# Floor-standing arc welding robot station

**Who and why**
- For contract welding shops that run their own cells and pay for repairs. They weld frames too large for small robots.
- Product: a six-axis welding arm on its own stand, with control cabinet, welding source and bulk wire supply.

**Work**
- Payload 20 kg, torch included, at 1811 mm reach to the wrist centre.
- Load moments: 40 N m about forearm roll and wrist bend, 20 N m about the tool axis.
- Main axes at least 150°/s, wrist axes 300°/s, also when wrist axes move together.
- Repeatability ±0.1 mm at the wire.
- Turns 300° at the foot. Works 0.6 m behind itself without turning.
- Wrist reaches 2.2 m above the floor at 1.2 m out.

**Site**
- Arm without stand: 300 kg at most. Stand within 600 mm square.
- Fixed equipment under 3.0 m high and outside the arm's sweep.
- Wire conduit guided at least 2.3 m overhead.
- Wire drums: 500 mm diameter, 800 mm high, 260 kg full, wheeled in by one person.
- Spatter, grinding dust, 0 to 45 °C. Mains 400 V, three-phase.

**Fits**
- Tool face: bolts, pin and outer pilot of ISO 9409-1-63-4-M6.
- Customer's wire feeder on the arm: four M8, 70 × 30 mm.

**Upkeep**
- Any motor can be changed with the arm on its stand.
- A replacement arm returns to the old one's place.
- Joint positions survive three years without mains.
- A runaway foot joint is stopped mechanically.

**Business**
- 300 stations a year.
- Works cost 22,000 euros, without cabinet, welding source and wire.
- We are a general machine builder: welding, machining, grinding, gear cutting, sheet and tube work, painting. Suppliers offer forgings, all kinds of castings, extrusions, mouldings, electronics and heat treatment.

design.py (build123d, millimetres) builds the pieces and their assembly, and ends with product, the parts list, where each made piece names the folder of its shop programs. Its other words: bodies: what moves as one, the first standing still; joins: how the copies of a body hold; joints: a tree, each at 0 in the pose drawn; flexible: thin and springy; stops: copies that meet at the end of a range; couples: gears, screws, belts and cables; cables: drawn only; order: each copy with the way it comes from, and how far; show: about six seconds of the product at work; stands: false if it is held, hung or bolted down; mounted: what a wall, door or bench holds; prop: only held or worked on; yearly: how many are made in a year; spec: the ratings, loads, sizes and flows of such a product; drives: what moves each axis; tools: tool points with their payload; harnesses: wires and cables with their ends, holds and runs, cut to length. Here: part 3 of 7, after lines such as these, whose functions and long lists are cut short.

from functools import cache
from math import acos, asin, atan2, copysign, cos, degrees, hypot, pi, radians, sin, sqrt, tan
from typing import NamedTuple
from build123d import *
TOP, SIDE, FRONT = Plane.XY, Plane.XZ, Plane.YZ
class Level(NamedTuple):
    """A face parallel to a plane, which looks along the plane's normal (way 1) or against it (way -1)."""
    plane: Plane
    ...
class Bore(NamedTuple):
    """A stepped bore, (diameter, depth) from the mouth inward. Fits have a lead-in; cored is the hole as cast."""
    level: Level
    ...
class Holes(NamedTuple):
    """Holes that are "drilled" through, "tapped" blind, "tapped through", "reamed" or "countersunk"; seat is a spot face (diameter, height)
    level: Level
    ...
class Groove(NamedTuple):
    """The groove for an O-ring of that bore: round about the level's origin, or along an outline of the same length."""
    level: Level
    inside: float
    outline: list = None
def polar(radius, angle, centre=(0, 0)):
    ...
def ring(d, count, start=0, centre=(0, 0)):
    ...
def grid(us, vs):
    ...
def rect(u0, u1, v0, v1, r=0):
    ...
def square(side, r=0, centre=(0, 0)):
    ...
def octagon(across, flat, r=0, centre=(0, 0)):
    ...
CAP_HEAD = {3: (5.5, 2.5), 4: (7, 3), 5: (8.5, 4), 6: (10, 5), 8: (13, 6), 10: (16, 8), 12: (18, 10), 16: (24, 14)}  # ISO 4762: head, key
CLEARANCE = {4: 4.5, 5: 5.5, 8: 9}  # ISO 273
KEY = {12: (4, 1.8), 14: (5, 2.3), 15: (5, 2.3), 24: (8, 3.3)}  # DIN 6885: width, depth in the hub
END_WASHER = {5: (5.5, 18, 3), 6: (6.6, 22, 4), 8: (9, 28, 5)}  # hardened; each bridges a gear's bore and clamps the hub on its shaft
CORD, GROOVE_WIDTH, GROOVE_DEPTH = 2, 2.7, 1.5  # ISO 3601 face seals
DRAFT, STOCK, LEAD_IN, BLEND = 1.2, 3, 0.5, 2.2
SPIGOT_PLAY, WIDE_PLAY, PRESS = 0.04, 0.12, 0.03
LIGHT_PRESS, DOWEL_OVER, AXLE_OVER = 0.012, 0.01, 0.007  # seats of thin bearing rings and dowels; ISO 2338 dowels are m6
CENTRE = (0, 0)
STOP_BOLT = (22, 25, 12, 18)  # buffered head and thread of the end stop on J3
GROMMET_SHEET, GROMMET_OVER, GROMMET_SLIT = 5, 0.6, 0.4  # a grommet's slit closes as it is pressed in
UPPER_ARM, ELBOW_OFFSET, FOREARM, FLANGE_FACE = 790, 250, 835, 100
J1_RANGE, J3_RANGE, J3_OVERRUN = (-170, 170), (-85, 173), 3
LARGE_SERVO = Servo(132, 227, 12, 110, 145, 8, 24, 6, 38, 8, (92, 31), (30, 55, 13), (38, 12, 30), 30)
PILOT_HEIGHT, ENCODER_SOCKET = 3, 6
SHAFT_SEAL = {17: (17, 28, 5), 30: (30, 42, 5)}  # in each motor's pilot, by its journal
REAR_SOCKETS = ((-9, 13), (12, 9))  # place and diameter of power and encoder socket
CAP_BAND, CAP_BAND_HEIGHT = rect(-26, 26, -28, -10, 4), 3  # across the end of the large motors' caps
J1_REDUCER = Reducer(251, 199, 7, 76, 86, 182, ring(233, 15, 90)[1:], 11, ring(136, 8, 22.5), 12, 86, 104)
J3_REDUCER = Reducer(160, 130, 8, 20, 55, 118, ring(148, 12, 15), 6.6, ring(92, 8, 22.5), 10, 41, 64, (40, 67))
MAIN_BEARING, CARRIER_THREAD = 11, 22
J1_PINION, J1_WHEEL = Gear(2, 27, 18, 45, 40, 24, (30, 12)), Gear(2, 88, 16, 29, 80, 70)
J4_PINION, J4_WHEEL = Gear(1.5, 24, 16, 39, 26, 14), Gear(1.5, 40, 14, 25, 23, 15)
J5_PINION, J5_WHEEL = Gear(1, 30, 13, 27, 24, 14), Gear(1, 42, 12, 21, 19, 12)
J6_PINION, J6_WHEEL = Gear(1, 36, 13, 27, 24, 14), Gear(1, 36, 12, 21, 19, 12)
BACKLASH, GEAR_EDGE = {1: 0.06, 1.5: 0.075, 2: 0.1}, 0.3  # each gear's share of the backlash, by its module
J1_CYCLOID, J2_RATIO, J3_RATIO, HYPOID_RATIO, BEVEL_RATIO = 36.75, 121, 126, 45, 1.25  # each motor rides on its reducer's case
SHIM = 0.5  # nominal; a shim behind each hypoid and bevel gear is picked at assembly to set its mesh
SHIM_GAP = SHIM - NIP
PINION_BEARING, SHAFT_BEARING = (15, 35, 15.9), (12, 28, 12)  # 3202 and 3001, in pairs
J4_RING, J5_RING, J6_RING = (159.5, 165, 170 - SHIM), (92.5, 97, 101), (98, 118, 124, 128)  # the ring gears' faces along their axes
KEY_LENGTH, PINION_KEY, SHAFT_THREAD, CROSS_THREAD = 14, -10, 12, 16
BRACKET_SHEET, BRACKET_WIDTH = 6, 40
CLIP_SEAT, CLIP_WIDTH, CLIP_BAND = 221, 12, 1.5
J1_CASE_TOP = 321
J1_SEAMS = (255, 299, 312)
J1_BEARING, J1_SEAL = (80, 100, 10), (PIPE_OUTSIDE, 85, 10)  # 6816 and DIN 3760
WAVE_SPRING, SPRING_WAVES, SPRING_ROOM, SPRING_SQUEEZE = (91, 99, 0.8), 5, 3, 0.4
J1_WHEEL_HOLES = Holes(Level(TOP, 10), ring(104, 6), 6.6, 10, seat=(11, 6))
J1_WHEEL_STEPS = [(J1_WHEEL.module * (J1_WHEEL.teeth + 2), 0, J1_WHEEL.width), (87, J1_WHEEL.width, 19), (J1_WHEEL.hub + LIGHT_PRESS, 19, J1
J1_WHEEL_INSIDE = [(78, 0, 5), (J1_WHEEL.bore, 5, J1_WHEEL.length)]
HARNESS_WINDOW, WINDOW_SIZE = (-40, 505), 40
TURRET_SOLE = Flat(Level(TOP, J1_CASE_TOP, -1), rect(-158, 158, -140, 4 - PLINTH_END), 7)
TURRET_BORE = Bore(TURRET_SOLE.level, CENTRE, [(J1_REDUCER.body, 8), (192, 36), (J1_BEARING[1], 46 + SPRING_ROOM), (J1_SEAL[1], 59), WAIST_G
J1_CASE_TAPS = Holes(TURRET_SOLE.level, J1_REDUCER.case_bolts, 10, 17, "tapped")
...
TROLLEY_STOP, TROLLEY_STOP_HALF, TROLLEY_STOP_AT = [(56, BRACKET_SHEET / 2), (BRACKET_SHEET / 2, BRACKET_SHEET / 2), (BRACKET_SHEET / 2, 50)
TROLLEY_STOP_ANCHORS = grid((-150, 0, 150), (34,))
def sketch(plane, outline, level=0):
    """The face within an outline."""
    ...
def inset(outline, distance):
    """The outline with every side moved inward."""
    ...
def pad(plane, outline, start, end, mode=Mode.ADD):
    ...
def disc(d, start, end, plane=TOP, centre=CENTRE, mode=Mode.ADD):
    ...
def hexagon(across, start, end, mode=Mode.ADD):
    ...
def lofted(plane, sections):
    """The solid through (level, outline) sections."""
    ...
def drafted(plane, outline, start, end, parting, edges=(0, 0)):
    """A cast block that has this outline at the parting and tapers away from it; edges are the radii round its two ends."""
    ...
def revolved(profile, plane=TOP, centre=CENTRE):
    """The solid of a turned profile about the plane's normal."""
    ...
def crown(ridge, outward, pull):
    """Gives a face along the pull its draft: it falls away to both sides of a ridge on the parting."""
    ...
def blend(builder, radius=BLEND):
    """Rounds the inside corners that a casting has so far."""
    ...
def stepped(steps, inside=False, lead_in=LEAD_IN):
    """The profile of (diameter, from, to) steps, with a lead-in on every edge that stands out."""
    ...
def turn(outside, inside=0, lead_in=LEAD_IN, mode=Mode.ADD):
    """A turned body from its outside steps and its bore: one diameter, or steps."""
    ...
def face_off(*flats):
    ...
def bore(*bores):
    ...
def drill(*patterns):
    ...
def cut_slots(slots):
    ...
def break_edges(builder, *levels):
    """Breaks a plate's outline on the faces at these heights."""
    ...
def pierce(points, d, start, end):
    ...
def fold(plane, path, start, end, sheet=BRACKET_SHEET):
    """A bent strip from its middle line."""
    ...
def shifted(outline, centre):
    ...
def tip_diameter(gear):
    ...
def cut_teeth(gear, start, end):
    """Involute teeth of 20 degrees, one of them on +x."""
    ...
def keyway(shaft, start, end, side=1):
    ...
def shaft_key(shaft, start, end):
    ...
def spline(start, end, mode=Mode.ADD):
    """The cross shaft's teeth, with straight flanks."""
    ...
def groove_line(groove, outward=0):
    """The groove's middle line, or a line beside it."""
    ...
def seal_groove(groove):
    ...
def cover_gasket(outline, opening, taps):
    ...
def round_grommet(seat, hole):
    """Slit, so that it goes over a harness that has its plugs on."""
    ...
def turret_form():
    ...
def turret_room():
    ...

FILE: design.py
def make_turret():
    with BuildPart() as turret:
        add(turret_form())
        add(turret_room(), mode=Mode.SUBTRACT)
        face_off(TURRET_SOLE, J1_MOTOR_SEAT, OUTRIGGER_SEAT)
        bore(TURRET_BORE, J1_MOTOR_BORE, J1_STOP_SOCKET, J2_CASE_SEAT, J2_CASE_BORE, J2_MOTOR_SEAT)
        drill(J1_CASE_TAPS, TURRET_TOOLING, J1_MOTOR_TAPS, TURRET_TIE_TAPS, J2_CASE_TAPS, J2_MOTOR_TAPS, J2_OUTRIGGER_TAPS, LIFTING_TAPS, J1_GREASE_TAP, J2_GREASE_TAP, DECK_CLIP_TAP)
        drill(*TURRET_MARKS)
    return turret.part


# ---- Upper arm
def hub_corners(radius, waist):
    """The two corners that round an arm's end about the origin, with flanks that run to the beam at that distance."""
    flank = atan2(waist, ARM_HALF) - acos(radius / hypot(ARM_HALF, waist))
    x = radius * (1 + sin(flank)) / cos(flank)
    return [(-x - 0.1, -radius, radius), (x + 0.1, -radius, radius)]


def beam_section(half, start, end, radius):
    """The beam across its length, widest on the parting."""
    near, far = (half - abs(depth - ARM_PARTING) * tan(radians(DRAFT)) for depth in (start, end))
    return [(half, -ARM_PARTING), (near, -start, radius), (-near, -start, radius), (-half, -ARM_PARTING), (-far, -end, radius), (far, -end, radius)]


def arm_outline(lower, upper):
    """The arm from the side, with these radii about shoulder and elbow."""
    end = [(-x, UPPER_ARM - z, r) for x, z, r in hub_corners(upper, UPPER_ARM - BEAM_END)]
    return [*hub_corners(lower, BEAM_START), (ARM_HALF, BEAM_START, 60), (ARM_HALF, BEAM_END, 60), *end, (-ARM_HALF, BEAM_END, 60), (-ARM_HALF, BEAM_START, 60)]


@cache
def arm_form():
    a, b, c, d = BEAM_RAMPS
    section = beam_section(ARM_HALF - 0.5, ARM_FACE, ARM_BACK, ARM_CORNER)
    # The middle of the box is deeper, and takes the harness
    with BuildPart() as beam:
        pad(TOP, section[:1] + section[3:], a, d)
        pad(FRONT, [(-ARM_PARTING, a), (7 - ARM_NECK, a), (-ARM_BACK - 1, b, 60), (-ARM_BACK - 1, c, 60), (7 - ARM_NECK, d), (-ARM_PARTING, d)], -LOWER_HUB, LOWER_HUB, Mode.INTERSECT)
    with BuildPart() as form:
        add(drafted(SIDE, arm_outline(LOWER_HUB, UPPER_HUB), ARM_FACE, ARM_PARTING, ARM_PARTING, (ARM_CORNER, 0)))
        add(drafted(SIDE, GATE_PAD, ARM_PARTING - 17, ARM_PARTING, ARM_PARTING))
        # Stop pads on the inner face
        add(lofted(SIDE, [(ARM_FACE - 6, inset(STOP_PAD, 6)), (ARM_FACE + 1, STOP_PAD)]))
        add(lofted(SIDE, [(ARM_FACE - 6, inset(ELBOW_STOP_PAD, 5)), (ARM_FACE + 1, ELBOW_STOP_PAD)]))
        for centre, size in ((STOP_AT, 44), (SPARE_STOP_AT, 30)):
            add(revolved([(0, ARM_FACE - 10), (size - 1, ARM_FACE - 10), (size, ARM_FACE - 5), (0, ARM_FACE - 5)], SIDE, centre))
        blend(form)
        # Closed box from hub to hub, with a well for each ring of bolts, two pads for the harness clips, and an earth boss
        add(drafted(SIDE, inset(arm_outline(*HUB_WALLS), 0.5), ARM_PARTING, ARM_NECK, ARM_PARTING, (0, 6)))
        add(lofted(SIDE, [(ARM_PARTING + rise, inset(arm_outline(*(wall + foot for wall in HUB_WALLS)), 1)) for rise, foot in ((0, 5), (5, 0))]))
        add(beam.part)
        for well, z in zip(HUB_WELLS, (0, UPPER_ARM)):
            add(revolved([(0, ARM_PARTING), (well, ARM_PARTING, 4), (well + 3, ARM_NECK), (0, ARM_NECK)], SIDE, (0, z)), mode=Mode.SUBTRACT)
        add([drafted(SIDE, rect(-8, 26, z - 9, z + 9, 6), ARM_NECK - 1, CLIP_SEAT + 2, ARM_NECK - 1) for z in ARM_CLIPS])
        add(revolved([(0, ARM_NECK - 1), (17, ARM_NECK - 1), (16, ARM_NECK + 4), (0, ARM_NECK + 4)], SIDE, ARM_EARTH_TAP.points[0]))
    return form.part


@cache
def arm_room():
    a, b, c, d = BEAM_RAMPS
    floor, neck, back = ARM_FACE + ARM_WALL, ARM_NECK - ARM_WALL, ARM_BACK - ARM_WALL
    with BuildPart() as room:
        pad(TOP, beam_section(ARM_HALF - ARM_WALL, floor, back, ARM_CORNER - ARM_WALL), a, d)
        pad(FRONT, [(9 - neck, a), (-ARM_PARTING, a), (1 - floor, b), (1 - floor, c), (-ARM_PARTING, d), (9 - neck, d), (-back - 1, c - 3, 50), (-back - 1, b + 3, 50)], -LOWER_HUB, LOWER_HUB, Mode.INTERSECT)
        add(drafted(SIDE, BOX_ROOM, ARM_PARTING, neck, ARM_PARTING, (3, 3)))
        flank = [(STOP_PILLAR + 8, ARM_PARTING), (STOP_PILLAR, ARM_PARTING, 3), (STOP_PILLAR, neck, 3), (STOP_PILLAR + 8, neck)]
        add(revolved([(0, ARM_FACE), *flank, (0, ARM_NECK)], SIDE, STOP_AT), mode=Mode.SUBTRACT)
        for mouth in ARM_MOUTHS:
            pad(SIDE, mouth, neck - 4, ARM_BACK + 1)
    return room.part


def make_upper_arm():
    with BuildPart() as arm:
        add(arm_form())
        add(arm_room(), mode=Mode.SUBTRACT)
        bore(J2_CARRIER_BORE, J3_CARRIER_BORE, BUFFER_SEAT, J2_STOP_SOCKET)
        drill(J2_CARRIER_HOLES, J3_CARRIER_HOLES, ARM_EARTH_TAP, SPARE_STOP_TAP, J3_STOP_TAP, ARM_GREASE_TAPS, *ARM_CLIP_TAPS, *ARM_MARKS)
    return arm.part


# ---- Elbow
@cache
def elbow_form():
    parting, floor, top = ELBOW_PARTING, J3_MOTOR_FACE - STOCK, J3_CASE_FACE + STOCK
    with BuildPart() as form:
        add(drafted(SIDE, ELBOW_OUTLINE, ELBOW_RIM, ELBOW_WEB[1], parting))
        recess = lofted(SIDE, [(ELBOW_RIM - 1, ELBOW_RECESS[1]), (floor, ELBOW_RECESS[0])])
        add(recess.fillet(BLEND, recess.edges().group_by(Axis.Y)[0]), mode=Mode.SUBTRACT)
        add(revolved([(0, ELBOW_WEB[0] - 2), (ELBOW_BOSS - 1, ELBOW_WEB[0] - 2, 3), (ELBOW_BOSS, parting), (ELBOW_BOSS - 2, top), (0, top)], SIDE))
        add(drafted(SIDE, ELBOW_GUSSET, *ELBOW_WEB, parting))
        add(drafted(SIDE, SHELF, -SHELF_EDGE - STOCK, ELBOW_WEB[1], parting))
        add(revolved([(0, floor), (102, floor), (100, parting), (102, top), (0, top)], SIDE), mode=Mode.SUBTRACT)
        add(revolved([(0, parting - 11), (WINDOW_SIZE + 6, parting - 11), (WINDOW_SIZE, parting), (WINDOW_SIZE + 6, parting + 11), (0, parting + 11)], SIDE, ELBOW_WINDOW), mode=Mode.SUBTRACT)
    return form.part


def make_elbow_housing():
    with BuildPart() as housing:
        add(elbow_form())
        face_off(J3_CASE_SEAT, J3_MOTOR_SEAT, SHELF_SEAT, SHELF_END, SHELF_FRONT, J4_MOTOR_SEAT, J3_OUTRIGGER_SEAT, FEEDER_SEAT)
        bore(J3_CASE_BORE, J4_MOTOR_BORE, J4_PILOT_BORE)
        drill(J3_CASE_TAPS, J3_MOTOR_TAPS, GEARBOX_TAPS, SHELF_DOWELS, J4_MOTOR_TAPS, MOTOR_COVER_TAPS, J3_OUTRIGGER_TAPS, STAY_HOLES, ELBOW_PILLAR_TAP)
        drill(FEEDER_TAPS, RIM_TAPS, *J3_INLET, ELBOW_MARK)
    return housing.part


def make_stop_ring():
    reach = J3_OVERRUN + degrees(asin(STOP_BOLT[0] / 2 / J3_STOP_RADIUS))
    with BuildPart() as stop:
        disc(STOP_RING, 0, STOP_RING_SHEET)
        for limit, side in zip(J3_RANGE, (1, -1)):
            face, root = J3_STOP_BEARING - limit + side * reach, STOP_RING / 2 - 4
            pad(TOP, [polar(root, face), (*polar(STOP_EAR, face), 2), (*polar(STOP_EAR, face + 5 * side), 4), polar(root, face + 24 * side)], 0, STOP_RING_SHEET)
        blend(stop, 4)
        disc(J3_REDUCER.body + 0.4, 0, STOP_RING_SHEET, mode=Mode.SUBTRACT)
        drill(STOP_RING_HOLES)
    return stop.part

def make_motor_cover():
    middle, edge, bend = SHELF_EDGE + COVER_SHEET / 2, SHELF_EDGE - COVER_DEPTH, COVER_SHEET + COVER_RADIUS
    front, bottom = COVER_FRONT - COVER_SHEET / 2, COVER_BOTTOM + COVER_SHEET / 2
    with BuildPart() as cover:
        pad(SIDE, rect(COVER_REAR, COVER_FRONT - bend, COVER_BOTTOM + bend, SHELF_TOP - 1), -SHELF_EDGE - COVER_SHEET, -SHELF_EDGE)
        fold(TOP, [(front - 10, middle), (front, middle), (front, edge)], COVER_BOTTOM + bend, COVER_LIP, COVER_SHEET)
        fold(FRONT, [(middle, bottom + 10), (middle, bottom), (edge, bottom)], COVER_REAR, COVER_FRONT - bend, COVER_SHEET)
        pad(SIDE, COVER_RELIEF, -SHELF_EDGE - COVER_SHEET, -SHELF_EDGE, Mode.SUBTRACT)
        drill(MOTOR_COVER_HOLES)
    return cover.part


def make_cover_stay():
    with BuildPart() as stay:
        pad(TOP, COVER_STAY, 0, STAY_SHEET)
        drill(STAY_TAPS)
    return stay.part


def make_hose_guide():
    with BuildPart() as guide:
        fold(SIDE, GUIDE_PATH, -GUIDE_WIDTH / 2, GUIDE_WIDTH / 2, GUIDE_SHEET)
    return guide.part


# ---- J4 gearbox
@cache
def gearbox_form():
    parting, rear, front = J4_PINION_AT[0], GEARBOX_REAR - STOCK, GEARBOX_FRONT + STOCK
    d, depth = GEARBOX_BORE.cored
    with BuildPart() as form:
        add(drafted(FRONT, octagon(GEARBOX_ACROSS, GEARBOX_FLAT, 8, J4_AXIS), rear, front, parting))
        add(drafted(FRONT, GEARBOX_NECK, rear, front, parting))
        add(drafted(FRONT, GEARBOX_FOOT, *FOOT_SPAN, parting, (2, 2)))
        # Collared boss along the pinion, the rib above it and the web before it
        add(revolved(PINION_BOSS, TOP, (parting, 82)))
        add(drafted(FRONT, GEARBOX_RIB, *GEARBOX_RIB_SPAN, parting, (2, 2)))
        add(drafted(FRONT, GEARBOX_WEB, parting, front, parting))
        add(revolved([(0, GEARBOX_FRONT - depth), (d, GEARBOX_FRONT - depth, 3), (d + 3, front), (0, front)], FRONT, J4_AXIS), mode=Mode.SUBTRACT)
    return form.part


def gearbox_room():
    sole = GEARBOX_FOOT[0][1]
    with BuildPart() as room:
        for outline, ceiling in OIL_SUMP:
            add(drafted(TOP, outline, sole - 1, ceiling, sole - 1, (0, 4)))
        disc(PINION_BEARING[1] - 7, sole, OIL_SUMP[1][1], centre=J4_PINION_AT)
    return room.part


def make_gearbox():
    with BuildPart() as gearbox:
        add(gearbox_form())
        add(gearbox_room(), mode=Mode.SUBTRACT)
        face_off(GEARBOX_SOLE, GEARBOX_FACE, GEARBOX_BACK, *FOOT_RECESSES)
        bore(GEARBOX_BORE, WHEEL_CHAMBER, PINION_CHAMBER)
        drill(PINION_WAY, GEARBOX_HOLES, FOOT_SEATS, FOOT_DOWELS, NOSE_HOLES, REAR_COVER_TAPS, PILLAR_TAP, PINION_RETAINER_TAPS, GAUGE_TAP, GAUGE_WAY, FILLER_TAP, DRAIN_TAP, DRAIN_WAY, OIL_WAYS)
        cut_slots(FOOT_SLOT)
        seal_groove(SUMP_GROOVE)
    return gearbox.part


@cache
def nose_form():
    flat, bottom, top = GEARBOX_FLAT / GEARBOX_ACROSS, NOSE_OUTSIDE[0][1] - STOCK, NOSE_LENGTH + STOCK
    with BuildPart() as form:
        add(lofted(TOP, [(z, octagon(across, across * flat, 8)) for z, across in ((-STOCK, NOSE_ACROSS + 4), (top, NOSE_TIP - 2))]))
        add(revolved([(0, bottom), (NOSE_SPIGOT + 5, bottom), (NOSE_SPIGOT + 6, -STOCK), (0, -STOCK)]))
        add(revolved([(0, bottom), (NOSE_CORED + 1, bottom), (NOSE_CORED, -STOCK), (NOSE_CORED + 3, top), (0, top)]), mode=Mode.SUBTRACT)
    return form.part


def make_gearbox_nose():
    (d, bottom, _), far = NOSE_OUTSIDE[0], 2 * GEARBOX_ACROSS
    with BuildPart() as nose:
        add(nose_form())
        add(revolved([(d - 2 * LEAD_IN, bottom), (d, bottom + LEAD_IN), (d, 0), (far, 0), (far, NOSE_LENGTH), *stepped(NOSE_INSIDE, True)[::-1]]), mode=Mode.INTERSECT)
        drill(NOSE_TAPS, J4_RETAINER_TAPS, NOSE_MARK)
        seal_groove(NOSE_GROOVE)
    return nose.part


@cache
def rear_cover_form():
    outline, floor = octagon(GEARBOX_ACROSS, GEARBOX_FLAT, 12), REAR_COVER_WALL - REAR_COVER_DEPTH
    with BuildPart() as form:
        add(drafted(TOP, outline, -REAR_COVER_DEPTH, STOCK, STOCK, (6, 0)))
        add(drafted(TOP, inset(outline, REAR_COVER_WALL), floor, STOCK, STOCK, (3, 0)), mode=Mode.SUBTRACT)
        add([revolved([(0, floor - 1), (17, floor - 1), (14, STOCK), (0, STOCK)], centre=at) for at in REAR_COVER_BOLTS])
    return form.part


def make_gearbox_cover():
    with BuildPart() as cover:
        add(rear_cover_form())
        face_off(REAR_COVER_RIM, REAR_COVER_NOTCH)
        drill(REAR_COVER_HOLES)
    return cover.part


def make_spindle():
    with BuildPart() as spindle:
        turn(SPINDLE, PASSAGE)
        drill(SPINDLE_HOLES, J4_RING_TAPS)
    return spindle.part


def flat_ring(outside, inside, thickness, points=(), hole=4.5):
    with BuildPart() as plate:
        turn([(outside, 0, thickness)], inside, 0)
        if points:
            pierce(points, hole, 0, thickness)
    return plate.part


def make_spindle_retainer():
    return flat_ring(150, 118, J4_RETAINER_SHEET, J4_RETAINER_HOLES.points, J4_RETAINER_HOLES.d)


def make_pinion_retainer():
    return flat_ring(60, 27, PINION_RETAINER_SHEET, PINION_RETAINER_BOLTS, CLEARANCE[5])


def make_j4_inner_shim():
    return flat_ring(SPINDLE[2][0], J4_BEARING[0] + 0.3, SHIM)


def make_j4_outer_shim():
    return flat_ring(J4_BEARING[1] - 0.3, NOSE_INSIDE[2][0], SHIM)


# ---- Gears
def gear_steps(gear):
    """Outside and inside steps of a keyed gear's blank."""
    outside = [(gear.hub, 0, gear.length - gear.width), (tip_diameter(gear), gear.length - gear.width, gear.length)]
    if not gear.recess:
        return outside, [(gear.bore, 0, gear.length)]
    d, depth = gear.recess
    return outside, [(gear.bore, 0, gear.length - depth), (d, gear.length - depth, gear.length)]


def keyed_gear(gear):
    with BuildPart() as wheel:
        turn(*gear_steps(gear), GEAR_EDGE)
        cut_teeth(gear, gear.length - gear.width, gear.length)
        keyway(gear.bore, 0, gear.length)
    return wheel.part


def make_j1_pinion():
    return keyed_gear(J1_PINION)


def make_j1_wheel():
    with BuildPart() as wheel:
        turn(J1_WHEEL_STEPS, J1_WHEEL_INSIDE)
        cut_teeth(J1_WHEEL, 0, J1_WHEEL.width)
        drill(J1_WHEEL_HOLES)
    return wheel.part


def make_j4_pinion():
    return keyed_gear(J4_PINION)


def make_j4_wheel():
    return keyed_gear(J4_WHEEL)


def make_j5_pinion():
    return keyed_gear(J5_PINION)


def make_j5_wheel():
    return keyed_gear(J5_WHEEL)


def make_j6_pinion():
    return keyed_gear(J6_PINION)


def make_j6_wheel():
    return keyed_gear(J6_WHEEL)


def make_j4_ring_shim():
    return flat_ring(SPINDLE[2][0], SPINDLE[1][0] + 0.3, SHIM, J4_RING_TAPS.points, 5.5)


def make_j5_ring_shim():
    return flat_ring(J5_BEARING[0] - 1, J5_HUB_INSIDE[-1][0] + 1, SHIM, J5_RING_TAPS.points + J5_RING_DOWELS.points, 6.3)


def make_bevel_shim():
    return flat_ring(80, TOOL_FLANGE[0][0] + 0.3, SHIM, BEVEL_TAPS.points + BEVEL_DOWELS.points)


# ---- Forearm
def forearm_section(left, right, top, bottom, upper, lower, far):
    lean = 2
    return [(left, FOREARM_PARTING), (left - lean, top - upper[1], 12), (left - lean - upper[0], top, 12), (far + lean - right, top, 10), (lean - right, top - far, 10),
            (-right, FOREARM_PARTING), (lean - right, bottom + far, 10), (far + lean - right, bottom, 10), (left - lean - lower[0], bottom, 12), (left - lean, bottom + lower[1], 12)]


@cache
def forearm_form():
    (right, bottom, radius), _, (left, top, _), _ = WRIST_FLANGE
    with BuildPart() as form:
        # Wrist flange
        pad(FRONT, rect(right - 2, left + 2, bottom, top, radius + 2), FOREARM_FLANGE - 2, FOREARM_END + 2 * STOCK)
        for x, y, outward in ((FOREARM_END + STOCK + 1, 0, (1, 0)), (FOREARM_FLANGE - 1.5, 0, (-1, 0)), (0, left + 1, (0, 1)), (0, right - 1, (0, -1))):
            crown((x, y, FOREARM_PARTING), outward, TOP.z_dir)
        # Tapering tube with a band along its parting and over the flange, side panel, neck, and the pad round the hatch
        add(lofted(FRONT, [(x, forearm_section(*row)) for x, *row in FOREARM_ROWS]))
        add(lofted(FRONT, [(x, shifted(FOREARM_BAND, (side, FOREARM_PARTING))) for x, side, *_ in FOREARM_ROWS]))
        add(lofted(FRONT, [(x, shifted(FOREARM_BAND, (left + 1, FOREARM_PARTING))) for x in (FOREARM_FLANGE, FOREARM_END + STOCK)]))
        add(lofted(FRONT, [(x, shifted(SIDE_PANEL, (side, FOREARM_PARTING))) for x, side in SIDE_PANEL_ROWS]))
        disc(J4_FRONT_SEAL[0] + 2 * STOCK, FOREARM_NECK - STOCK, FOREARM_ROWS[0][0], FRONT)
        pad(SIDE, HATCH_PAD, HATCH_SEAT.level.z - 7, HATCH_SEAT.level.z + STOCK)
    return form.part


@cache
def forearm_room():
    sections = [(x, inset(forearm_section(*row), FOREARM_WALL)) for x, *row in FOREARM_ROWS]
    boss = FOREARM_CLIP_TAP.level.z + FOREARM_CLIP_TAP.depth
    with BuildPart() as room:
        add(lofted(FRONT, sections + [(FOREARM_END + 10, sections[-1][1])]))
        split(bisect_by=FRONT.offset(FOREARM_TAPS.level.z + FOREARM_TAPS.depth))
        disc(FOREARM_RECESS.cored[0], FOREARM_NECK - 10, FOREARM_NECK + 30, FRONT)
        pad(SIDE, HATCH, 100, HATCH_SEAT.level.z + 10)
        add(revolved([(0, boss - 20), (22, boss - 20), (14, boss), (0, boss)], SIDE, FOREARM_CLIP_TAP.points[0]), mode=Mode.SUBTRACT)
    return room.part


def make_forearm():
    d, shoulder = J4_FRONT_SEAL[0], FOREARM_NECK + FOREARM_JOURNAL
    with BuildPart() as forearm:
        add(forearm_form())
        add(forearm_room(), mode=Mode.SUBTRACT)
        face_off(FOREARM_REAR, FOREARM_FACE, HATCH_SEAT, *BOLT_RECESSES)
        # The neck on which the oil seal runs
        add(revolved([(d - 2 * LEAD_IN, FOREARM_NECK), (d, FOREARM_NECK + LEAD_IN), (d, shoulder), (d + 20, shoulder), (d + 20, FOREARM_NECK)], FRONT), mode=Mode.SUBTRACT)
        bore(FOREARM_RECESS)
        drill(FOREARM_TAPS, WRIST_HOLES, FOREARM_DOWELS, HATCH_TAPS, FOREARM_CLIP_TAP, HOSE_HOLDER_TAPS, FOREARM_MARK)
        cut_slots(FOREARM_SLOT)
        seal_groove(FOREARM_GROOVE)
    return forearm.part


def make_forearm_cover():
    with BuildPart() as cover:
        pad(TOP, HATCH_PAD, 0, HATCH_SHEET)
        pierce(HATCH_TAPS.points, 4.5, 0, HATCH_SHEET)
    return cover.part


def make_hatch_gasket():
    return cover_gasket(HATCH_PAD, HATCH, HATCH_TAPS)


# ---- Wrist
def make_motor_plate():
    with BuildPart() as plate:
        pad(TOP, WRIST_FLANGE, 0, MOTOR_PLATE)
        bore(*PLATE_PILOTS, PLATE_PASSAGE)
        drill(*PLATE_HOLES, WRIST_MOTOR_TAPS)
        cut_slots(PLATE_SLOT)
    return plate.part


@cache
def wrist_form():
    parting, top = WRIST_PARTING, WRIST_COVER_FACE + STOCK
    (right, bottom, _), _, (left, upper, _), _ = WRIST_FLANGE
    d, depth = WRIST_BORE.cored
    with BuildPart() as form:
        add(lofted(SIDE, [(WRIST_INNER, WRIST_CHEEK), (parting, WRIST_OUTLINE), (top, inset(WRIST_OUTLINE, 1.2))]))
        # Spur gear case with its raised panel, rear flange and the swell over the pinion shafts
        add(drafted(SIDE, GEAR_CASE, GEAR_CASE_FACE, parting, parting, (12, 0)))
        add(lofted(SIDE, [(GEAR_CASE_FACE - 2, inset(GEAR_CASE_PANEL, 2)), (GEAR_CASE_FACE, GEAR_CASE_PANEL)]))
        add(drafted(SIDE, rect(WRIST_REAR - 5, WRIST_REAR + 16, bottom - 2, upper + 2, 5), -left, -right + 1, parting, (2, 2)))
        add(lofted(SIDE, [(top - 1, rect(-190, -74, -83, 63, 12)), (-right - 1, rect(-190, -130, -76, 58, 12))]))
        add(revolved([(0, WRIST_COVER_FACE - depth), (d, WRIST_COVER_FACE - depth, 3), (d + 10, top), (0, top)], SIDE), mode=Mode.SUBTRACT)
    return form.part


def wrist_room():
    with BuildPart() as room:
        for outline, end in WRIST_SUMP:
            pad(FRONT, outline, WRIST_REAR - 10, end)
        pad(FRONT, rect(-128, -80, -40, 40, 18), WRIST_REAR - 10, SPUR_FLOOR.z - STOCK)
        pad(TOP, OIL_GALLERY[0], -OIL_GALLERY[1], OIL_GALLERY[1])
    return room.part


def make_wrist_body():
    with BuildPart() as body:
        add(wrist_form())
        add(wrist_room(), mode=Mode.SUBTRACT)
        face_off(WRIST_BACK, WRIST_COVER_SEAT)
        bore(WRIST_BORE, WRIST_PASSAGE, *SPUR_CHAMBERS, *SHAFT_BORES)
        drill(NEEDLE_BORES, SHAFT_WAYS, SHAFT_RETAINER_TAPS, WRIST_TAPS, BODY_DOWELS, PLATE_TAPS, J5_BEARING_TAPS, WRIST_COVER_TAPS, WRIST_GAUGE_TAP, WRIST_GAUGE_WAY, WRIST_FILLER, WRIST_MARK)
        seal_groove(WRIST_GROOVE)
    return body.part


def shaft_retainer_blank():
    with BuildPart() as plate:
        pad(TOP, rect(-127, -92, -HYPOID_OFFSET, HYPOID_OFFSET), 0, SHAFT_RETAINER_SHEET)
        for shaft, screw in zip((J5_SHAFT_AT, J6_SHAFT_AT), SHAFT_RETAINER_TAPS.points[2:]):
            disc(RETAINER_LOBE, 0, SHAFT_RETAINER_SHEET, centre=shaft)
            disc(RETAINER_EAR, 0, SHAFT_RETAINER_SHEET, centre=screw)
        pierce([J5_SHAFT_AT, J6_SHAFT_AT], J5_WHEEL.hub + 2, 0, SHAFT_RETAINER_SHEET)
    return plate.part


def make_shaft_retainer():
    with BuildPart() as plate:
        add(shaft_retainer_blank())
        drill(SHAFT_RETAINER_HOLES)
    return plate.part


def make_j5_retainer():
    with BuildPart() as plate:
        turn([(104, 0, J5_RETAINER_SHEET)], J5_SEAL[1], 0)
        drill(J5_RETAINER_HOLES)
    return plate.part


def make_cross_retainer():
    return flat_ring(61, J5_HUB_INSIDE[1][0], RETAINER_SHEET, CROSS_RETAINER_TAPS.points)


def make_wrist_cover():
    with BuildPart() as cover:
        turn(COVER_STEPS, COVER_INSIDE)
        pierce(WRIST_COVER_TAPS.points, 4.5, 0, WRIST_COVER_SHEET)
    return cover.part


def make_wrist_gasket():
    return flat_ring(WRIST_COVER, WRIST_BORE.steps[0][0], GASKET, WRIST_COVER_TAPS.points)


def make_wrist_grommet():
    return round_grommet(PASSAGE, WRIST_LEAD)


def make_j5_hub():
    with BuildPart() as hub:
        turn(J5_HUB, J5_HUB_INSIDE)
        drill(HUB_TAPS, J5_RING_TAPS, J5_RING_DOWELS, CROSS_RETAINER_TAPS)
        seal_groove(HUB_GROOVE)
    return hub.part


@cache
def head_form():
    parting, front = HEAD_PARTING, HEAD_FRONT + STOCK
    d, depth = HEAD_BORE.cored
    with BuildPart() as form:
        pad(SIDE, HEAD_DRUM, HEAD_INNER - 2, HEAD_OUTER + 2)
        crown((parting, 1 - HEAD_INNER, 0), (0, 1, 0), (1, 0, 0))
        crown((parting, -HEAD_OUTER - 1, 0), (0, -1, 0), (1, 0, 0))
        add(revolved([(0, parting), (HEAD_RING, parting), (HEAD_RING - 3, front), (0, front)], FRONT))
        for z in HEAD_RIBS:
            add(lofted(FRONT, [(-22, rect(-36, -29, z - HEAD_RIB / 2 + 1, z + HEAD_RIB / 2 - 1, 3)), (parting, rect(-36, 24, z - HEAD_RIB / 2, z + HEAD_RIB / 2, 3))]))
        add(revolved([(0, HEAD_FRONT - depth), (d, HEAD_FRONT - depth, 3), (d + 4, front), (0, front)], FRONT), mode=Mode.SUBTRACT)
    return form.part


def make_wrist_head():
    with BuildPart() as head:
        add(head_form())
        face_off(HEAD_FACE, HEAD_SIDE)
        bore(HEAD_BORE, HEAD_SOCKET)
        drill(HEAD_HOLES, CAP_TAPS, SLIP_PLATE_TAPS, HEAD_FILLER, HEAD_MARK)
    return head.part


def make_slip_ring_plate():
    with BuildPart() as plate:
        pad(TOP, SLIP_PLATE, 0, SLIP_PLATE_SHEET)
        pierce([CENTRE], SLIP_RING[1][0] + 0.4, 0, SLIP_PLATE_SHEET)
        pierce(SLIP_PLATE_TAPS.points, CLEARANCE[SLIP_PLATE_TAPS.d], 0, SLIP_PLATE_SHEET)
        drill(SLIP_RING_TAPS)
    return plate.part


def make_slip_ring_driver():
    return round_grommet(PASSAGE, SLIP_ROTOR[0] - GROMMET_OVER)


def make_bearing_cap():
    with BuildPart() as cap:
        turn(BEARING_CAP, BEARING_CAP_INSIDE)
        drill(CAP_HOLES, CAP_MARK)
    return cap.part


def make_tool_flange():
    with BuildPart() as flange:
        turn(TOOL_FLANGE, PASSAGE)
        drill(BEVEL_TAPS, BEVEL_DOWELS, TOOL_TAPS, TOOL_DOWEL, FLANGE_MARK)
    return flange.part

# ---- Torch
def make_insulating_disc():
    with BuildPart() as insulator:
        turn(INSULATOR, INSULATOR_BORE)
        drill(INSULATOR_HOLES, INSULATOR_PIN_HOLE)
    return insulator.part


def make_torch_bracket():
    with BuildPart() as bracket:
        pad(SIDE, TORCH_BRACKET, -TORCH_WIDTH / 2, TORCH_WIDTH / 2)
        bore(TORCH_BORE, BRACKET_PILOT)
        pad(SIDE, rect(CLAMP_REAR - 1, CLAMP_FRONT + 1, TORCH_OFFSET, CLAMP_END + 1), -CLAMP_SLIT / 2, CLAMP_SLIT / 2, Mode.SUBTRACT)
        drill(BRACKET_HOLES, GUSSET_HOLES, CLAMP_HOLE, CLAMP_TAP, BRACKET_DOWEL, TORCH_DOWEL)
    return bracket.part


def make_torch_body():
    with BuildPart() as body:
        turn(TORCH_BODY, TORCH_BODY_INSIDE)
        drill(HOSE_TAP)
    return body.part


def make_torch_jacket():
    with BuildPart() as jacket:
        turn(TORCH_JACKET, JACKET_INSIDE)
        face_off(JACKET_NOTCH)
    return jacket.part


def neck_tube(outside, inside, start, tail):
    """A tube along the neck's middle line."""
    bend = NECK_START + NECK_LEAD
    with BuildPart() as tube:
        with BuildLine(FRONT):
            lead = Line((0, start), (0, bend))
            JernArc(lead @ 1, (0, 1), NECK_RADIUS, NECK_ANGLE)
            PolarLine(polar(NECK_RADIUS, NECK_ANGLE, (-NECK_RADIUS, bend)), tail, 90 + NECK_ANGLE)
        with BuildSketch(TOP.offset(start)):
            Circle(outside / 2)
            Circle(inside / 2, mode=Mode.SUBTRACT)
        sweep()
    return tube.part


def make_swan_neck():
    tube = neck_tube(NECK, NECK - 2 * NECK_WALL, NECK_START, NECK_TAIL)
    with BuildPart() as neck:
        add(tube)
        disc(DIFFUSER[0][0], -NECK_THREAD, 1, Plane(NECK_END), mode=Mode.SUBTRACT)
    return neck.part


def make_gas_nozzle():
    with BuildPart() as nozzle:
        add(revolved(NOZZLE + NOZZLE_INSIDE[::-1]))
        disc(NOZZLE_THREAD[0], NOZZLE[0][1], NOZZLE[0][1] + NOZZLE_TAP, mode=Mode.SUBTRACT)
    return nozzle.part


# ---- Mast and jib
def make_mast_foot():
    with BuildPart() as foot:
        pad(TOP, square(MAST_FOOT, 8), 0, MAST_FOOT_SHEET)
        pierce(MAST_ANCHORS + [CENTRE], 14, 0, MAST_FOOT_SHEET)
    return foot.part


@cache
def make_mast_gusset():
    with BuildPart() as gusset:
        pad(TOP, MAST_GUSSET, 0, GUSSET_SHEET)
    return gusset.part


def make_lower_mast():
    with BuildPart() as tube:
        turn([(LOWER_MAST, MAST_FOOT_SHEET, LOWER_MAST_TOP)], LOWER_MAST - 2 * LOWER_MAST_WALL, 0)
        drill(*MAST_TAPS)
    return tube.part


def make_upper_mast():
    with BuildPart() as tube:
        turn([(UPPER_MAST, *UPPER_MAST_SPAN)], UPPER_MAST - 2 * UPPER_MAST_WALL, 0)
    return tube.part


@cache
def make_mast_collar():
    with BuildPart() as collar:
        turn([(COLLAR, 0, COLLAR_HEIGHT)], COLLAR_BORE)
        drill(*COLLAR_TAPS)
    return collar.part


def make_thrust_washer():
    return flat_ring(COLLAR, SLEEVE_BORE, THRUST_WASHER)


def make_jib_sleeve():
    with BuildPart() as sleeve:
        turn([(SLEEVE, *SLEEVE_SPAN)], SLEEVE_BORE)
    return sleeve.part


def make_jib_rail():
    with BuildPart() as rail:
        pad(FRONT, square(JIB, JIB_CORNER), *JIB_SPAN)
        pad(FRONT, inset(square(JIB, JIB_CORNER), JIB_WALL), *JIB_SPAN, Mode.SUBTRACT)
        disc(SLEEVE, -JIB, JIB, mode=Mode.SUBTRACT)
        face_off(JIB_TRACK)
    return rail.part


def make_conduit_guard():
    with BuildPart() as guard:
        fold(TOP, GUARD_PATH, *GUARD_SPAN, GUARD_SHEET)
        drill(*GUARD_HOLES)
    return guard.part


def make_hanger():
    with BuildPart() as hanger:
        pad(TOP, HANGER, 0, HANGER_SHEET)
        pierce([HANGER_EYE], 10, 0, HANGER_SHEET)
        drill(AXLE_HOLES)
    return hanger.part


def stop_plate(holes):
    with BuildPart() as plate:
        pad(TOP, rect(-STOP_LENGTH / 2, STOP_LENGTH / 2, -STOP_WIDTH / 2, STOP_WIDTH / 2, 2), 0, STOP_SHEET)
        drill(holes)
    return plate.part


@cache
def make_stop_block():
    return stop_plate(STOP_BLOCK_TAPS)


@cache
def make_stop_clamp():
    return stop_plate(STOP_CLAMP_HOLES)


# ---- Trolley
def make_trolley_stop():
    with BuildPart() as stop:
        fold(FRONT, TROLLEY_STOP, -TROLLEY_STOP_HALF, TROLLEY_STOP_HALF)
        pierce(TROLLEY_STOP_ANCHORS, 14, 0, BRACKET_SHEET)
    return stop.part


def make_trolley_deck():
    with BuildPart() as deck:
        pad(TOP, TROLLEY_DECK, 0, TROLLEY_SHEET)
        break_edges(deck, 0, TROLLEY_SHEET)
        pierce([(HANDLE_X, -HANDLE_HALF), (HANDLE_X, HANDLE_HALF)], 12, 0, TROLLEY_SHEET)  # vents of the handle
        drill(CASTOR_TAPS)
    return deck.part


def make_drum_ring():
    with BuildPart() as hoop:
        turn([(DRUM_RING, 0, DRUM_RING_HEIGHT)], DRUM_RING - 2 * DRUM_RING_SHEET, 0)
        fillet(hoop.edges().filter_by(GeomType.CIRCLE), DRUM_RING_EDGE)
    return hoop.part


def make_trolley_handle():
    back, top = polar(HANDLE_SLOPE, 90 + HANDLE_LEAN, (0, HANDLE_RISE))
    leg = [(0, 0), (0, HANDLE_RISE), (back, top)]
    with BuildPart() as handle:
        with BuildLine():
            FilletPolyline([(x, -HANDLE_HALF, z) for x, z in leg] + [(x, HANDLE_HALF, z) for x, z in leg[::-1]], radius=HANDLE_RADIUS)
        with BuildSketch(Plane((0, -HANDLE_HALF, 0))):
            Circle(HANDLE / 2)
            Circle(HANDLE / 2 - HANDLE_WALL, mode=Mode.SUBTRACT)
        sweep()
    return handle.part


@cache
def make_handle_gusset():
    with BuildPart() as gusset:
        pad(TOP, HANDLE_GUSSET, 0, GUSSET_SHEET)
    return gusset.part


# ---- Standard parts
@cache
def cap_screw(d, length):
    head, key = CAP_HEAD[d]
    with BuildPart() as screw:
        turn([(d, -length, 0), (head, 0, d)], lead_in=d / 12)
        hexagon(key, 0.45 * d, d, Mode.SUBTRACT)
    return screw.part


@cache
def button_screw(d, length):
    with BuildPart() as screw:
        add(revolved([(0, -length), (d, -length), (d, 0), (1.9 * d, 0), (1.9 * d, 0.1 * d), (1.5 * d, 0.38 * d), (0.9 * d, 0.55 * d), (0, 0.55 * d)]))
        hexagon(0.62 * d, 0.15 * d, d, Mode.SUBTRACT)
    return screw.part


@cache
def countersunk_screw(d, length):
    with BuildPart() as screw:
        add(revolved([(0, -length), (d, -length), (d, -0.62 * d), (2.24 * d, 0), (0, 0)]))
        hexagon(0.62 * d, -0.4 * d, 0, Mode.SUBTRACT)
    return screw.part


@cache
def hex_bolt(d, length, across, height):
    with BuildPart() as bolt:
        disc(d, -length, 0)
        hexagon(across, 0, height)
    return bolt.part


@cache
def set_screw(d, length):
    with BuildPart() as screw:
        turn([(d, -length, 0)])
        hexagon(d / 2, -0.4 * d, 0, Mode.SUBTRACT)
    return screw.part


@cache
def bush(inside, outside, length):
    with BuildPart() as part:
        turn([(outside, 0, length)], inside, 0 if inside else 0.6)
    return part.part


def dowel(d, length):
    return bush(0, d + DOWEL_OVER, length)


def shaft_shim(shaft):
    return bush(shaft + 0.1, shaft + 4, SHIM)


def seat_shim(bearing):
    """Lies under a bearing's outer ring, so that the retainer clamps the ring."""
    return bush(bearing[1] - 8, bearing[1] - 0.1, SHIM)


def wave_spring():
    inside, outside, strip = WAVE_SPRING
    rise, steps = (SPRING_ROOM + SPRING_SQUEEZE - strip) / 2, 12
    section = sketch(SIDE, rect(inside / 2, outside / 2, (SPRING_ROOM - strip) / 2, (SPRING_ROOM + strip) / 2))
    wave = Solid.make_loft([(Pos(0, 0, rise * cos(2 * pi * k / steps)) * Rot(0, 0, 360 * k / steps / SPRING_WAVES) * section).outer_wire() for k in range(steps + 1)])
    with BuildPart() as spring:
        add([wave.rotate(Axis.Z, 360 * k / SPRING_WAVES) for k in range(SPRING_WAVES)])
    return spring.part


@cache
def pillar(d, length):
    with BuildPart() as part:
        disc(d, -8, 0)
        hexagon(8, 0, length)
        disc(d, length - 11, length, mode=Mode.SUBTRACT)
    return part.part


def race(size):
    """The diameter at which a bearing's two rings part."""
    inside, outside, _ = size
    return inside + (outside - inside) * (0.32 if inside < 20 else 0.48)


def inner_ring(size):
    return bush(size[0], race(size), size[2])


def outer_ring(size):
    return bush(race(size) + 0.6, size[1], size[2])


@cache
def ball_bearing(size):
    """Inner and outer ring of a deep-groove bearing; the balls are one bead on the inner ring."""
    ball = 0.28 * (size[1] - size[0])
    with BuildPart() as inner:
        add(inner_ring(size))
        add(Pos(0, 0, size[2] / 2) * Solid.make_torus(race(size) / 2, ball / 2))
    with BuildPart() as outer:
        add(outer_ring(size))
        add(Pos(0, 0, size[2] / 2) * Solid.make_torus(race(size) / 2, (ball + SPIGOT_PLAY) / 2), mode=Mode.SUBTRACT)
    return inner.part, outer.part


@cache
def oil_seal(size):
    shaft, outside, width = size
    with BuildPart() as seal:
        add(revolved([(outside, 0), (outside, width), (outside - 3, width), (outside - 3, 1.5), (shaft + 5, 1.5), (shaft + 4, width - 1), (shaft + 1.5, width - 1), (shaft - 0.3, width - 2), (shaft + 2, 0)]))
    return seal.part


@cache
def o_ring(inside, cord=CORD):
    with BuildPart() as seal:
        Torus((inside + cord) / 2, cord / 2)
    return seal.part


def laid_o_ring(groove):
    """An O-ring as it lies in a groove that isn't round."""
    line = groove_line(groove._replace(level=groove.level.raised(CORD / 2 - GROOVE_DEPTH)))
    side = line.edges().filter_by(GeomType.LINE)[0]
    with BuildPart() as seal:
        sweep(Face(Wire.make_circle(CORD / 2, Plane(side @ 0, z_dir=side % 0))), line)
    return seal.part


@cache
def parallel_key(shaft, length=KEY_LENGTH):
    width, depth = KEY[shaft]
    top = shaft / 2 + depth - 0.3
    with BuildPart() as key:
        pad(FRONT, rect(-width / 2, width / 2, -length / 2, length / 2, width / 2 - 0.1), top - width, top)
    return key.part


@cache
def cable_clip(d, reach):
    """A rubber-lined loop clip: the screw stands at the origin, the bundle runs along x."""
    centre = (reach, d / 2 + CLIP_BAND)
    with BuildPart() as clip:
        pad(TOP, rect(-CLIP_WIDTH / 2, CLIP_WIDTH / 2, -6, reach - 1, 2), 0, 2 * CLIP_BAND)
        disc(d + 2 * CLIP_BAND, -CLIP_WIDTH / 2, CLIP_WIDTH / 2, FRONT, centre)
        disc(d, -CLIP_WIDTH / 2, CLIP_WIDTH / 2, FRONT, centre, Mode.SUBTRACT)
        pierce([CENTRE], 5.3, 0, 2 * CLIP_BAND)
    return clip.part


# ---- Servo motors
def servo_room(servo):
    """Diameter, rear and front of the room inside the housing, and where stator and brake part."""
    rear, front = servo.bearing[2] + 3 - servo.length, -servo.bearing[2] - 4
    return 0.88 * servo.frame, rear, front, rear + 0.3 * (front - rear)


def servo_holes(servo):
    return Holes(Level(TOP, -servo.flange, -1), ring(servo.circle, 4, 45), CLEARANCE[servo.bolt], servo.flange)


def servo_seal(servo):
    return servo.pilot + 3


@cache
def servo_housing(servo):
    d, rear, front, _ = servo_room(servo)
    journal, seat, width = servo.bearing
    _, seal, seal_width = SHAFT_SEAL[journal]
    half, flat = servo.frame / 2, 0.4 * servo.frame
    with BuildPart() as housing:
        pad(TOP, square(servo.frame), -servo.flange, 0)
        disc(1.27 * servo.frame + (4 if half < 50 else 0), -servo.flange, 0, mode=Mode.INTERSECT)
        # Front shield, laminated body and rear shield
        pad(TOP, octagon(servo.frame, flat), -servo.flange - 6, -servo.flange)
        pad(TOP, octagon(servo.frame - 1.5, flat - 0.6), 9 - servo.length, -servo.flange - 6)
        pad(TOP, octagon(servo.frame, flat), -servo.length, 9 - servo.length)
        turn([(servo.pilot - SPIGOT_PLAY, -1, PILOT_HEIGHT)])
        if servo.socket:
            size, height, place = servo.socket
            for side, z in [(size, place - servo.length)] + [(26, -servo.brake_socket - 2)] * bool(servo.brake_socket):
                pad(SIDE, square(side, 2, (0, z)), -half - height / 2, 2 - half)
                disc(0.72 * side, -half - height, -half, SIDE, (0, z))
        turn([(journal + 1, -servo.length, rear - width), (seat, rear - width, rear), (d, rear, front), (seat, front, front + width), (journal + 0.4, front + width, PILOT_HEIGHT)], 0, 0, Mode.SUBTRACT)
        disc(seal, PILOT_HEIGHT - seal_width, PILOT_HEIGHT, mode=Mode.SUBTRACT)
        drill(servo_holes(servo))
        seal_groove(Groove(Level(TOP, 0), servo_seal(servo)))
    return housing.part


@cache
def servo_stator(servo):
    d, _, front, parting = servo_room(servo)
    overhang = 0.09 * servo.frame
    with BuildPart() as stator:
        turn([(0.86 * d, parting + 2, parting + overhang), (d, parting + overhang, front - overhang), (0.86 * d, front - overhang, front - 2)], 0.58 * d, 1)
    return stator.part


@cache
def servo_rotor(servo):
    d, rear, front, parting = servo_room(servo)
    journal, overhang, lining = servo.bearing[0], 0.09 * servo.frame, parting - 7
    with BuildPart() as rotor:
        # Encoder stub, rear journal, brake disc, magnet drum, front journal and keyed shaft
        turn([(8, -servo.length - 10, -servo.length), (journal, -servo.length, lining), (0.7 * d, lining, lining + 3), (journal + 4, lining + 3, parting + overhang),
              (0.58 * d - 1.2, parting + overhang, front - overhang), (journal, front - overhang, servo.shoulder), (servo.shaft, servo.shoulder, servo.reach)], lead_in=0.3)
        shaft_key(servo.shaft, servo.shoulder + 3, servo.reach - 2)
        disc(servo.end_screw, servo.reach - 2.5 * servo.end_screw, servo.reach, mode=Mode.SUBTRACT)
    return rotor.part


@cache
def servo_brake(servo):
    d, rear, _, parting = servo_room(servo)
    hub, lining = servo.bearing[0] + 8, parting - 7
    with BuildPart() as brake:
        turn([(0.9 * d, rear, parting - 1)], [(hub, rear, lining - 0.2), (0.7 * d + 2, lining - 0.2, lining + 3.2), (hub, lining + 3.2, parting - 1)], 0)
    return brake.part


def servo_bearing(servo):
    journal, seat, width = servo.bearing
    return bush(journal + 0.06, seat, width)


def servo_shaft_seal(servo):
    """Its lip looks toward the gears."""
    size = SHAFT_SEAL[servo.bearing[0]]
    with BuildPart() as seal:
        add(Pos(0, 0, PILOT_HEIGHT - size[2]) * oil_seal(size))
    return seal.part


def servo_bearing_places(place, servo):
    _, rear, front, _ = servo_room(servo)
    return [place * Pos(0, 0, z) for z in (rear - servo.bearing[2], front)]


@cache
def servo_encoder(servo):
    width, height = servo.cap
    with BuildPart() as encoder:
        turn([(0.62 * width, 7 - height - servo.length, -servo.length)], [(8.4, 7 - height - servo.length, -servo.length - 1), (0.5 * width, -servo.length - 1, -servo.length)], 0)
    return encoder.part


@cache
def servo_cap(servo):
    (width, height), seat = servo.cap, -servo.length
    with BuildPart() as cap:
        pad(TOP, octagon(width, 0.72 * width, 2), seat - 0.8 * height, seat)
        for corner in grid((-width / 2, width / 2), (-width / 2, width / 2)):
            pad(TOP, square(0.4 * width, 4, corner), seat - height, seat - 0.2 * height, Mode.SUBTRACT)
        add(drafted(TOP, octagon(0.86 * width, 0.4 * width, 4), seat - height, seat - 1, seat, (2, 0)))
        if servo == LARGE_SERVO:
            add(drafted(TOP, CAP_BAND, seat - height - CAP_BAND_HEIGHT, seat - height + 2, seat, (1.5, 0)))
        if servo.socket:
            disc(0.68 * height, -width / 2 - ENCODER_SOCKET, -width / 4, SIDE, (0, seat - 0.45 * height))
        else:
            for x, d in REAR_SOCKETS:
                disc(d, seat - height - ENCODER_SOCKET, seat - height + 1, centre=(x, 0))
        disc(0.72 * width, seat - height + 3, seat, mode=Mode.SUBTRACT)
    return cap.part


# ---- Reducers and matched gear sets
def reducer_levels(reducer):
    """Where the two main bearings begin; the cycloid discs lie between them."""
    return 2 - reducer.spigot, reducer.length - 14 - MAIN_BEARING


def reducer_case(reducer, outside=None):
    (first, second), c, end = reducer_levels(reducer), reducer.carrier, reducer.length - 10
    with BuildPart() as case:
        outside = outside or [(reducer.outside, 0, reducer.flange), (reducer.body, reducer.flange, end)]
        turn([(reducer.body - WIDE_PLAY, -reducer.spigot, 0), *outside])
        turn([(c + 1, -reducer.spigot, first), (c + 8, first, first + MAIN_BEARING), (c, first + MAIN_BEARING, second), (c + 8, second, second + MAIN_BEARING), (c + 0.4, second + MAIN_BEARING, end)], 0, 0, Mode.SUBTRACT)
        pierce(reducer.case_bolts, reducer.case_hole, 0, reducer.flange)
        seal_groove(Groove(Level(TOP, 0, -1), reducer.body + 2))
    return case.part


def waist_case():
    marks = [0, *(J1_CASE_TOP - z for z in J1_SEAMS[::-1]), J1_REDUCER.flange]
    return reducer_case(J1_REDUCER, [(J1_REDUCER.outside - relief, a, b) for relief, a, b in zip((4, 0, 1.5, 0), marks, marks[1:])])


def reducer_carrier(reducer):
    (first, second), c = reducer_levels(reducer), reducer.carrier
    with BuildPart() as carrier:
        turn([(c, -reducer.spigot, first - 0.05), (c - 10.06, first - 0.05, first + MAIN_BEARING)], reducer.hollow, 0)
        turn([(c - 10.06, second, second + MAIN_BEARING + 0.05), (c - WIDE_PLAY, second + MAIN_BEARING + 0.05, reducer.length)], reducer.hollow)
        for post in ring((c + reducer.hollow) / 2 - 4, 3, 60):
            disc(0.16 * c, first, second + 1, centre=post)
        pierce(reducer.carrier_bolts, reducer.carrier_thread, reducer.length - CARRIER_THREAD, reducer.length)
        seal_groove(Groove(Level(TOP, reducer.length), reducer.seal))
    return carrier.part


def waist_carrier():
    """With the seat for the centre gear's lower bearing."""
    seat = J1_BEARING[1] - LIGHT_PRESS
    with BuildPart() as carrier:
        add(reducer_carrier(J1_REDUCER))
        bore(Bore(Level(TOP, -J1_REDUCER.spigot, -1), CENTRE, [(seat, J1_BEARING[2]), (94, J1_BEARING[2] + 1)], (seat,)))
    return carrier.part


def main_bearing(reducer):
    return bush(reducer.carrier - 10, reducer.carrier + 8, MAIN_BEARING)


def cycloid_stage(reducer):
    """The two discs, half a turn apart, on their three crankshafts."""
    (first, second), c = reducer_levels(reducer), reducer.carrier
    start, circle = first + MAIN_BEARING, (c + reducer.hollow) / 2 - 4
    middle = (start + second) / 2
    with BuildPart() as stage:
        disc(c - 3, start + 0.5, middle - 0.3, centre=(1.2, 0))
        disc(c - 3, middle + 0.3, second - 0.5, centre=(-1.2, 0))
        pierce([CENTRE], reducer.hollow + 2, start, second)
        pierce(ring(circle, 3, 60), 0.16 * c + 5, start, second)
        for crank in ring(circle, 3):
            disc(0.12 * c, start, second, centre=crank)
    return stage.part


def input_gear(reducer, servo):
    (d, length), socket = reducer.gear, servo.reach - servo.shoulder + 1
    with BuildPart() as gear:
        turn([(d, 0, socket + 8), (26, socket + 8, length)], [(servo.shaft, 0, socket), (9, socket, length)], 0.3)
        keyway(servo.shaft, 0, socket)
    return gear.part


def centre_gear():
    with BuildPart() as gear:
        turn([(J1_BEARING[0] + LIGHT_PRESS, -10 - J1_BEARING[2], -10), (J1_WHEEL_STEPS[1][0], -10, -9), (118, -9, 0), (J1_WHEEL_INSIDE[0][0] - SPIGOT_PLAY, 0, 4)], J1_WHEEL.bore)
        pierce(J1_WHEEL_HOLES.points, 6, -9, 0)
    return gear.part


def face_teeth(inside, outside, level, count):
    gash = Solid.make_box(outside - inside, 0.011 * (inside + outside), 5, Plane((-(outside - inside) / 2, 0, level - 2.5))).rotate(Axis.Z, 30).translate(((inside + outside) / 4, 0, 0))
    add([gash.rotate(Axis.Z, 360 * k / count) for k in range(count)], mode=Mode.SUBTRACT)


@cache
def hypoid_pinion(steps, head):
    """Shank and worm-like head of a high-ratio hypoid pinion."""
    (shank, start, _), (d, tip, end) = steps[0], head
    with BuildPart() as pinion:
        turn(list(steps), lead_in=0.3)
        add(revolved([(0, steps[-1][2]), (d, steps[-1][2]), (tip, end), (0, end)]))
        add(Pos(0, 0, PINION_KEY) * parallel_key(shank), mode=Mode.SUBTRACT)
        disc(5, start, start + SHAFT_THREAD, mode=Mode.SUBTRACT)
    return pinion.part


def j4_ring_gear():
    face, web, back = J4_RING
    with BuildPart() as gear:
        turn([(148, face, back)], [(110, face, web), (SPINDLE[1][0] + SPIGOT_PLAY, web, back)])
        face_teeth(110, 148, face, HYPOID_RATIO)
        pierce(J4_RING_TAPS.points, 5.5, web, back)
    return gear.part


def j5_ring_gear():
    (back, web, face), rim, floor = J5_RING, J5_BEARING_TOP + SHIM_GAP, J5_HUB[-1][2] + SHIM
    with BuildPart() as gear:
        turn([(J5_SEAL[0], rim, back), (100, back, face)], [(J5_BEARING[0] + SPIGOT_PLAY, rim, floor), (J5_HUB_INSIDE[-1][0], floor, web), (72, web, face)], 0.3)
        face_teeth(72, 100, face, HYPOID_RATIO)
        pierce(J5_RING_TAPS.points, CLEARANCE[J5_RING_TAPS.d], floor, web)
        # The dowels' slots are blind but for a vent, and shut them in
        cut_slots(gear_slots(J5_RING_DOWELS))
        pierce(J5_RING_DOWELS.points, 3, floor, web)
    return gear.part


def j6_ring_gear():
    hub, face, seat, back = J6_RING
    with BuildPart() as gear:
        turn([(28, hub, face + 3), (100, face + 3, back), (COVER_BEARING[0], back, back + COVER_BEARING[2] - 1)], lead_in=0.3)
        turn([(99, face, face + 4)], 72, 0)
        face_teeth(72, 100, face, HYPOID_RATIO)
        disc(END_WASHER[6][1] + 1, seat, back + COVER_BEARING[2], mode=Mode.SUBTRACT)
        spline(hub, seat, Mode.SUBTRACT)
    return gear.part


def bevel_teeth(radius, level, count):
    """Gashes along a pitch cone whose apex is the origin."""
    length = hypot(radius, level)
    gash = Solid.make_box(0.4 * length, 3.4, 5, Plane((0.7 * length, -1.7, -2.5))).rotate(Axis.Y, -degrees(atan2(level, radius)))
    add([gash.rotate(Axis.Z, 360 * k / count) for k in range(count)], mode=Mode.SUBTRACT)


def bevel_pinion():
    shaft, collar, hub, end = CROSS_BEARING[0], J5_HUB[0][1] - SHIM, J6_RING[0] - 1, J6_RING[2] - 1
    with BuildPart() as pinion:
        add(revolved([(0, 37), (58.2, 37), (71, 45), (67.5, 48.5), (26, 48.5), (26, collar), (shaft, collar), (shaft, hub), (0, hub)]))
        bevel_teeth(35.5, 45, 28)
        spline(hub, end)
        disc(6, end - CROSS_THREAD, end, mode=Mode.SUBTRACT)
    return pinion.part


def cover_bearing():
    """A drawn cup with a closed end, which keeps the oil in."""
    inside, outside, width = COVER_BEARING
    with BuildPart() as cup:
        turn([(outside, 0, width)])
        disc(inside + SPIGOT_PLAY, 0, width - 1, mode=Mode.SUBTRACT)
    return cup.part
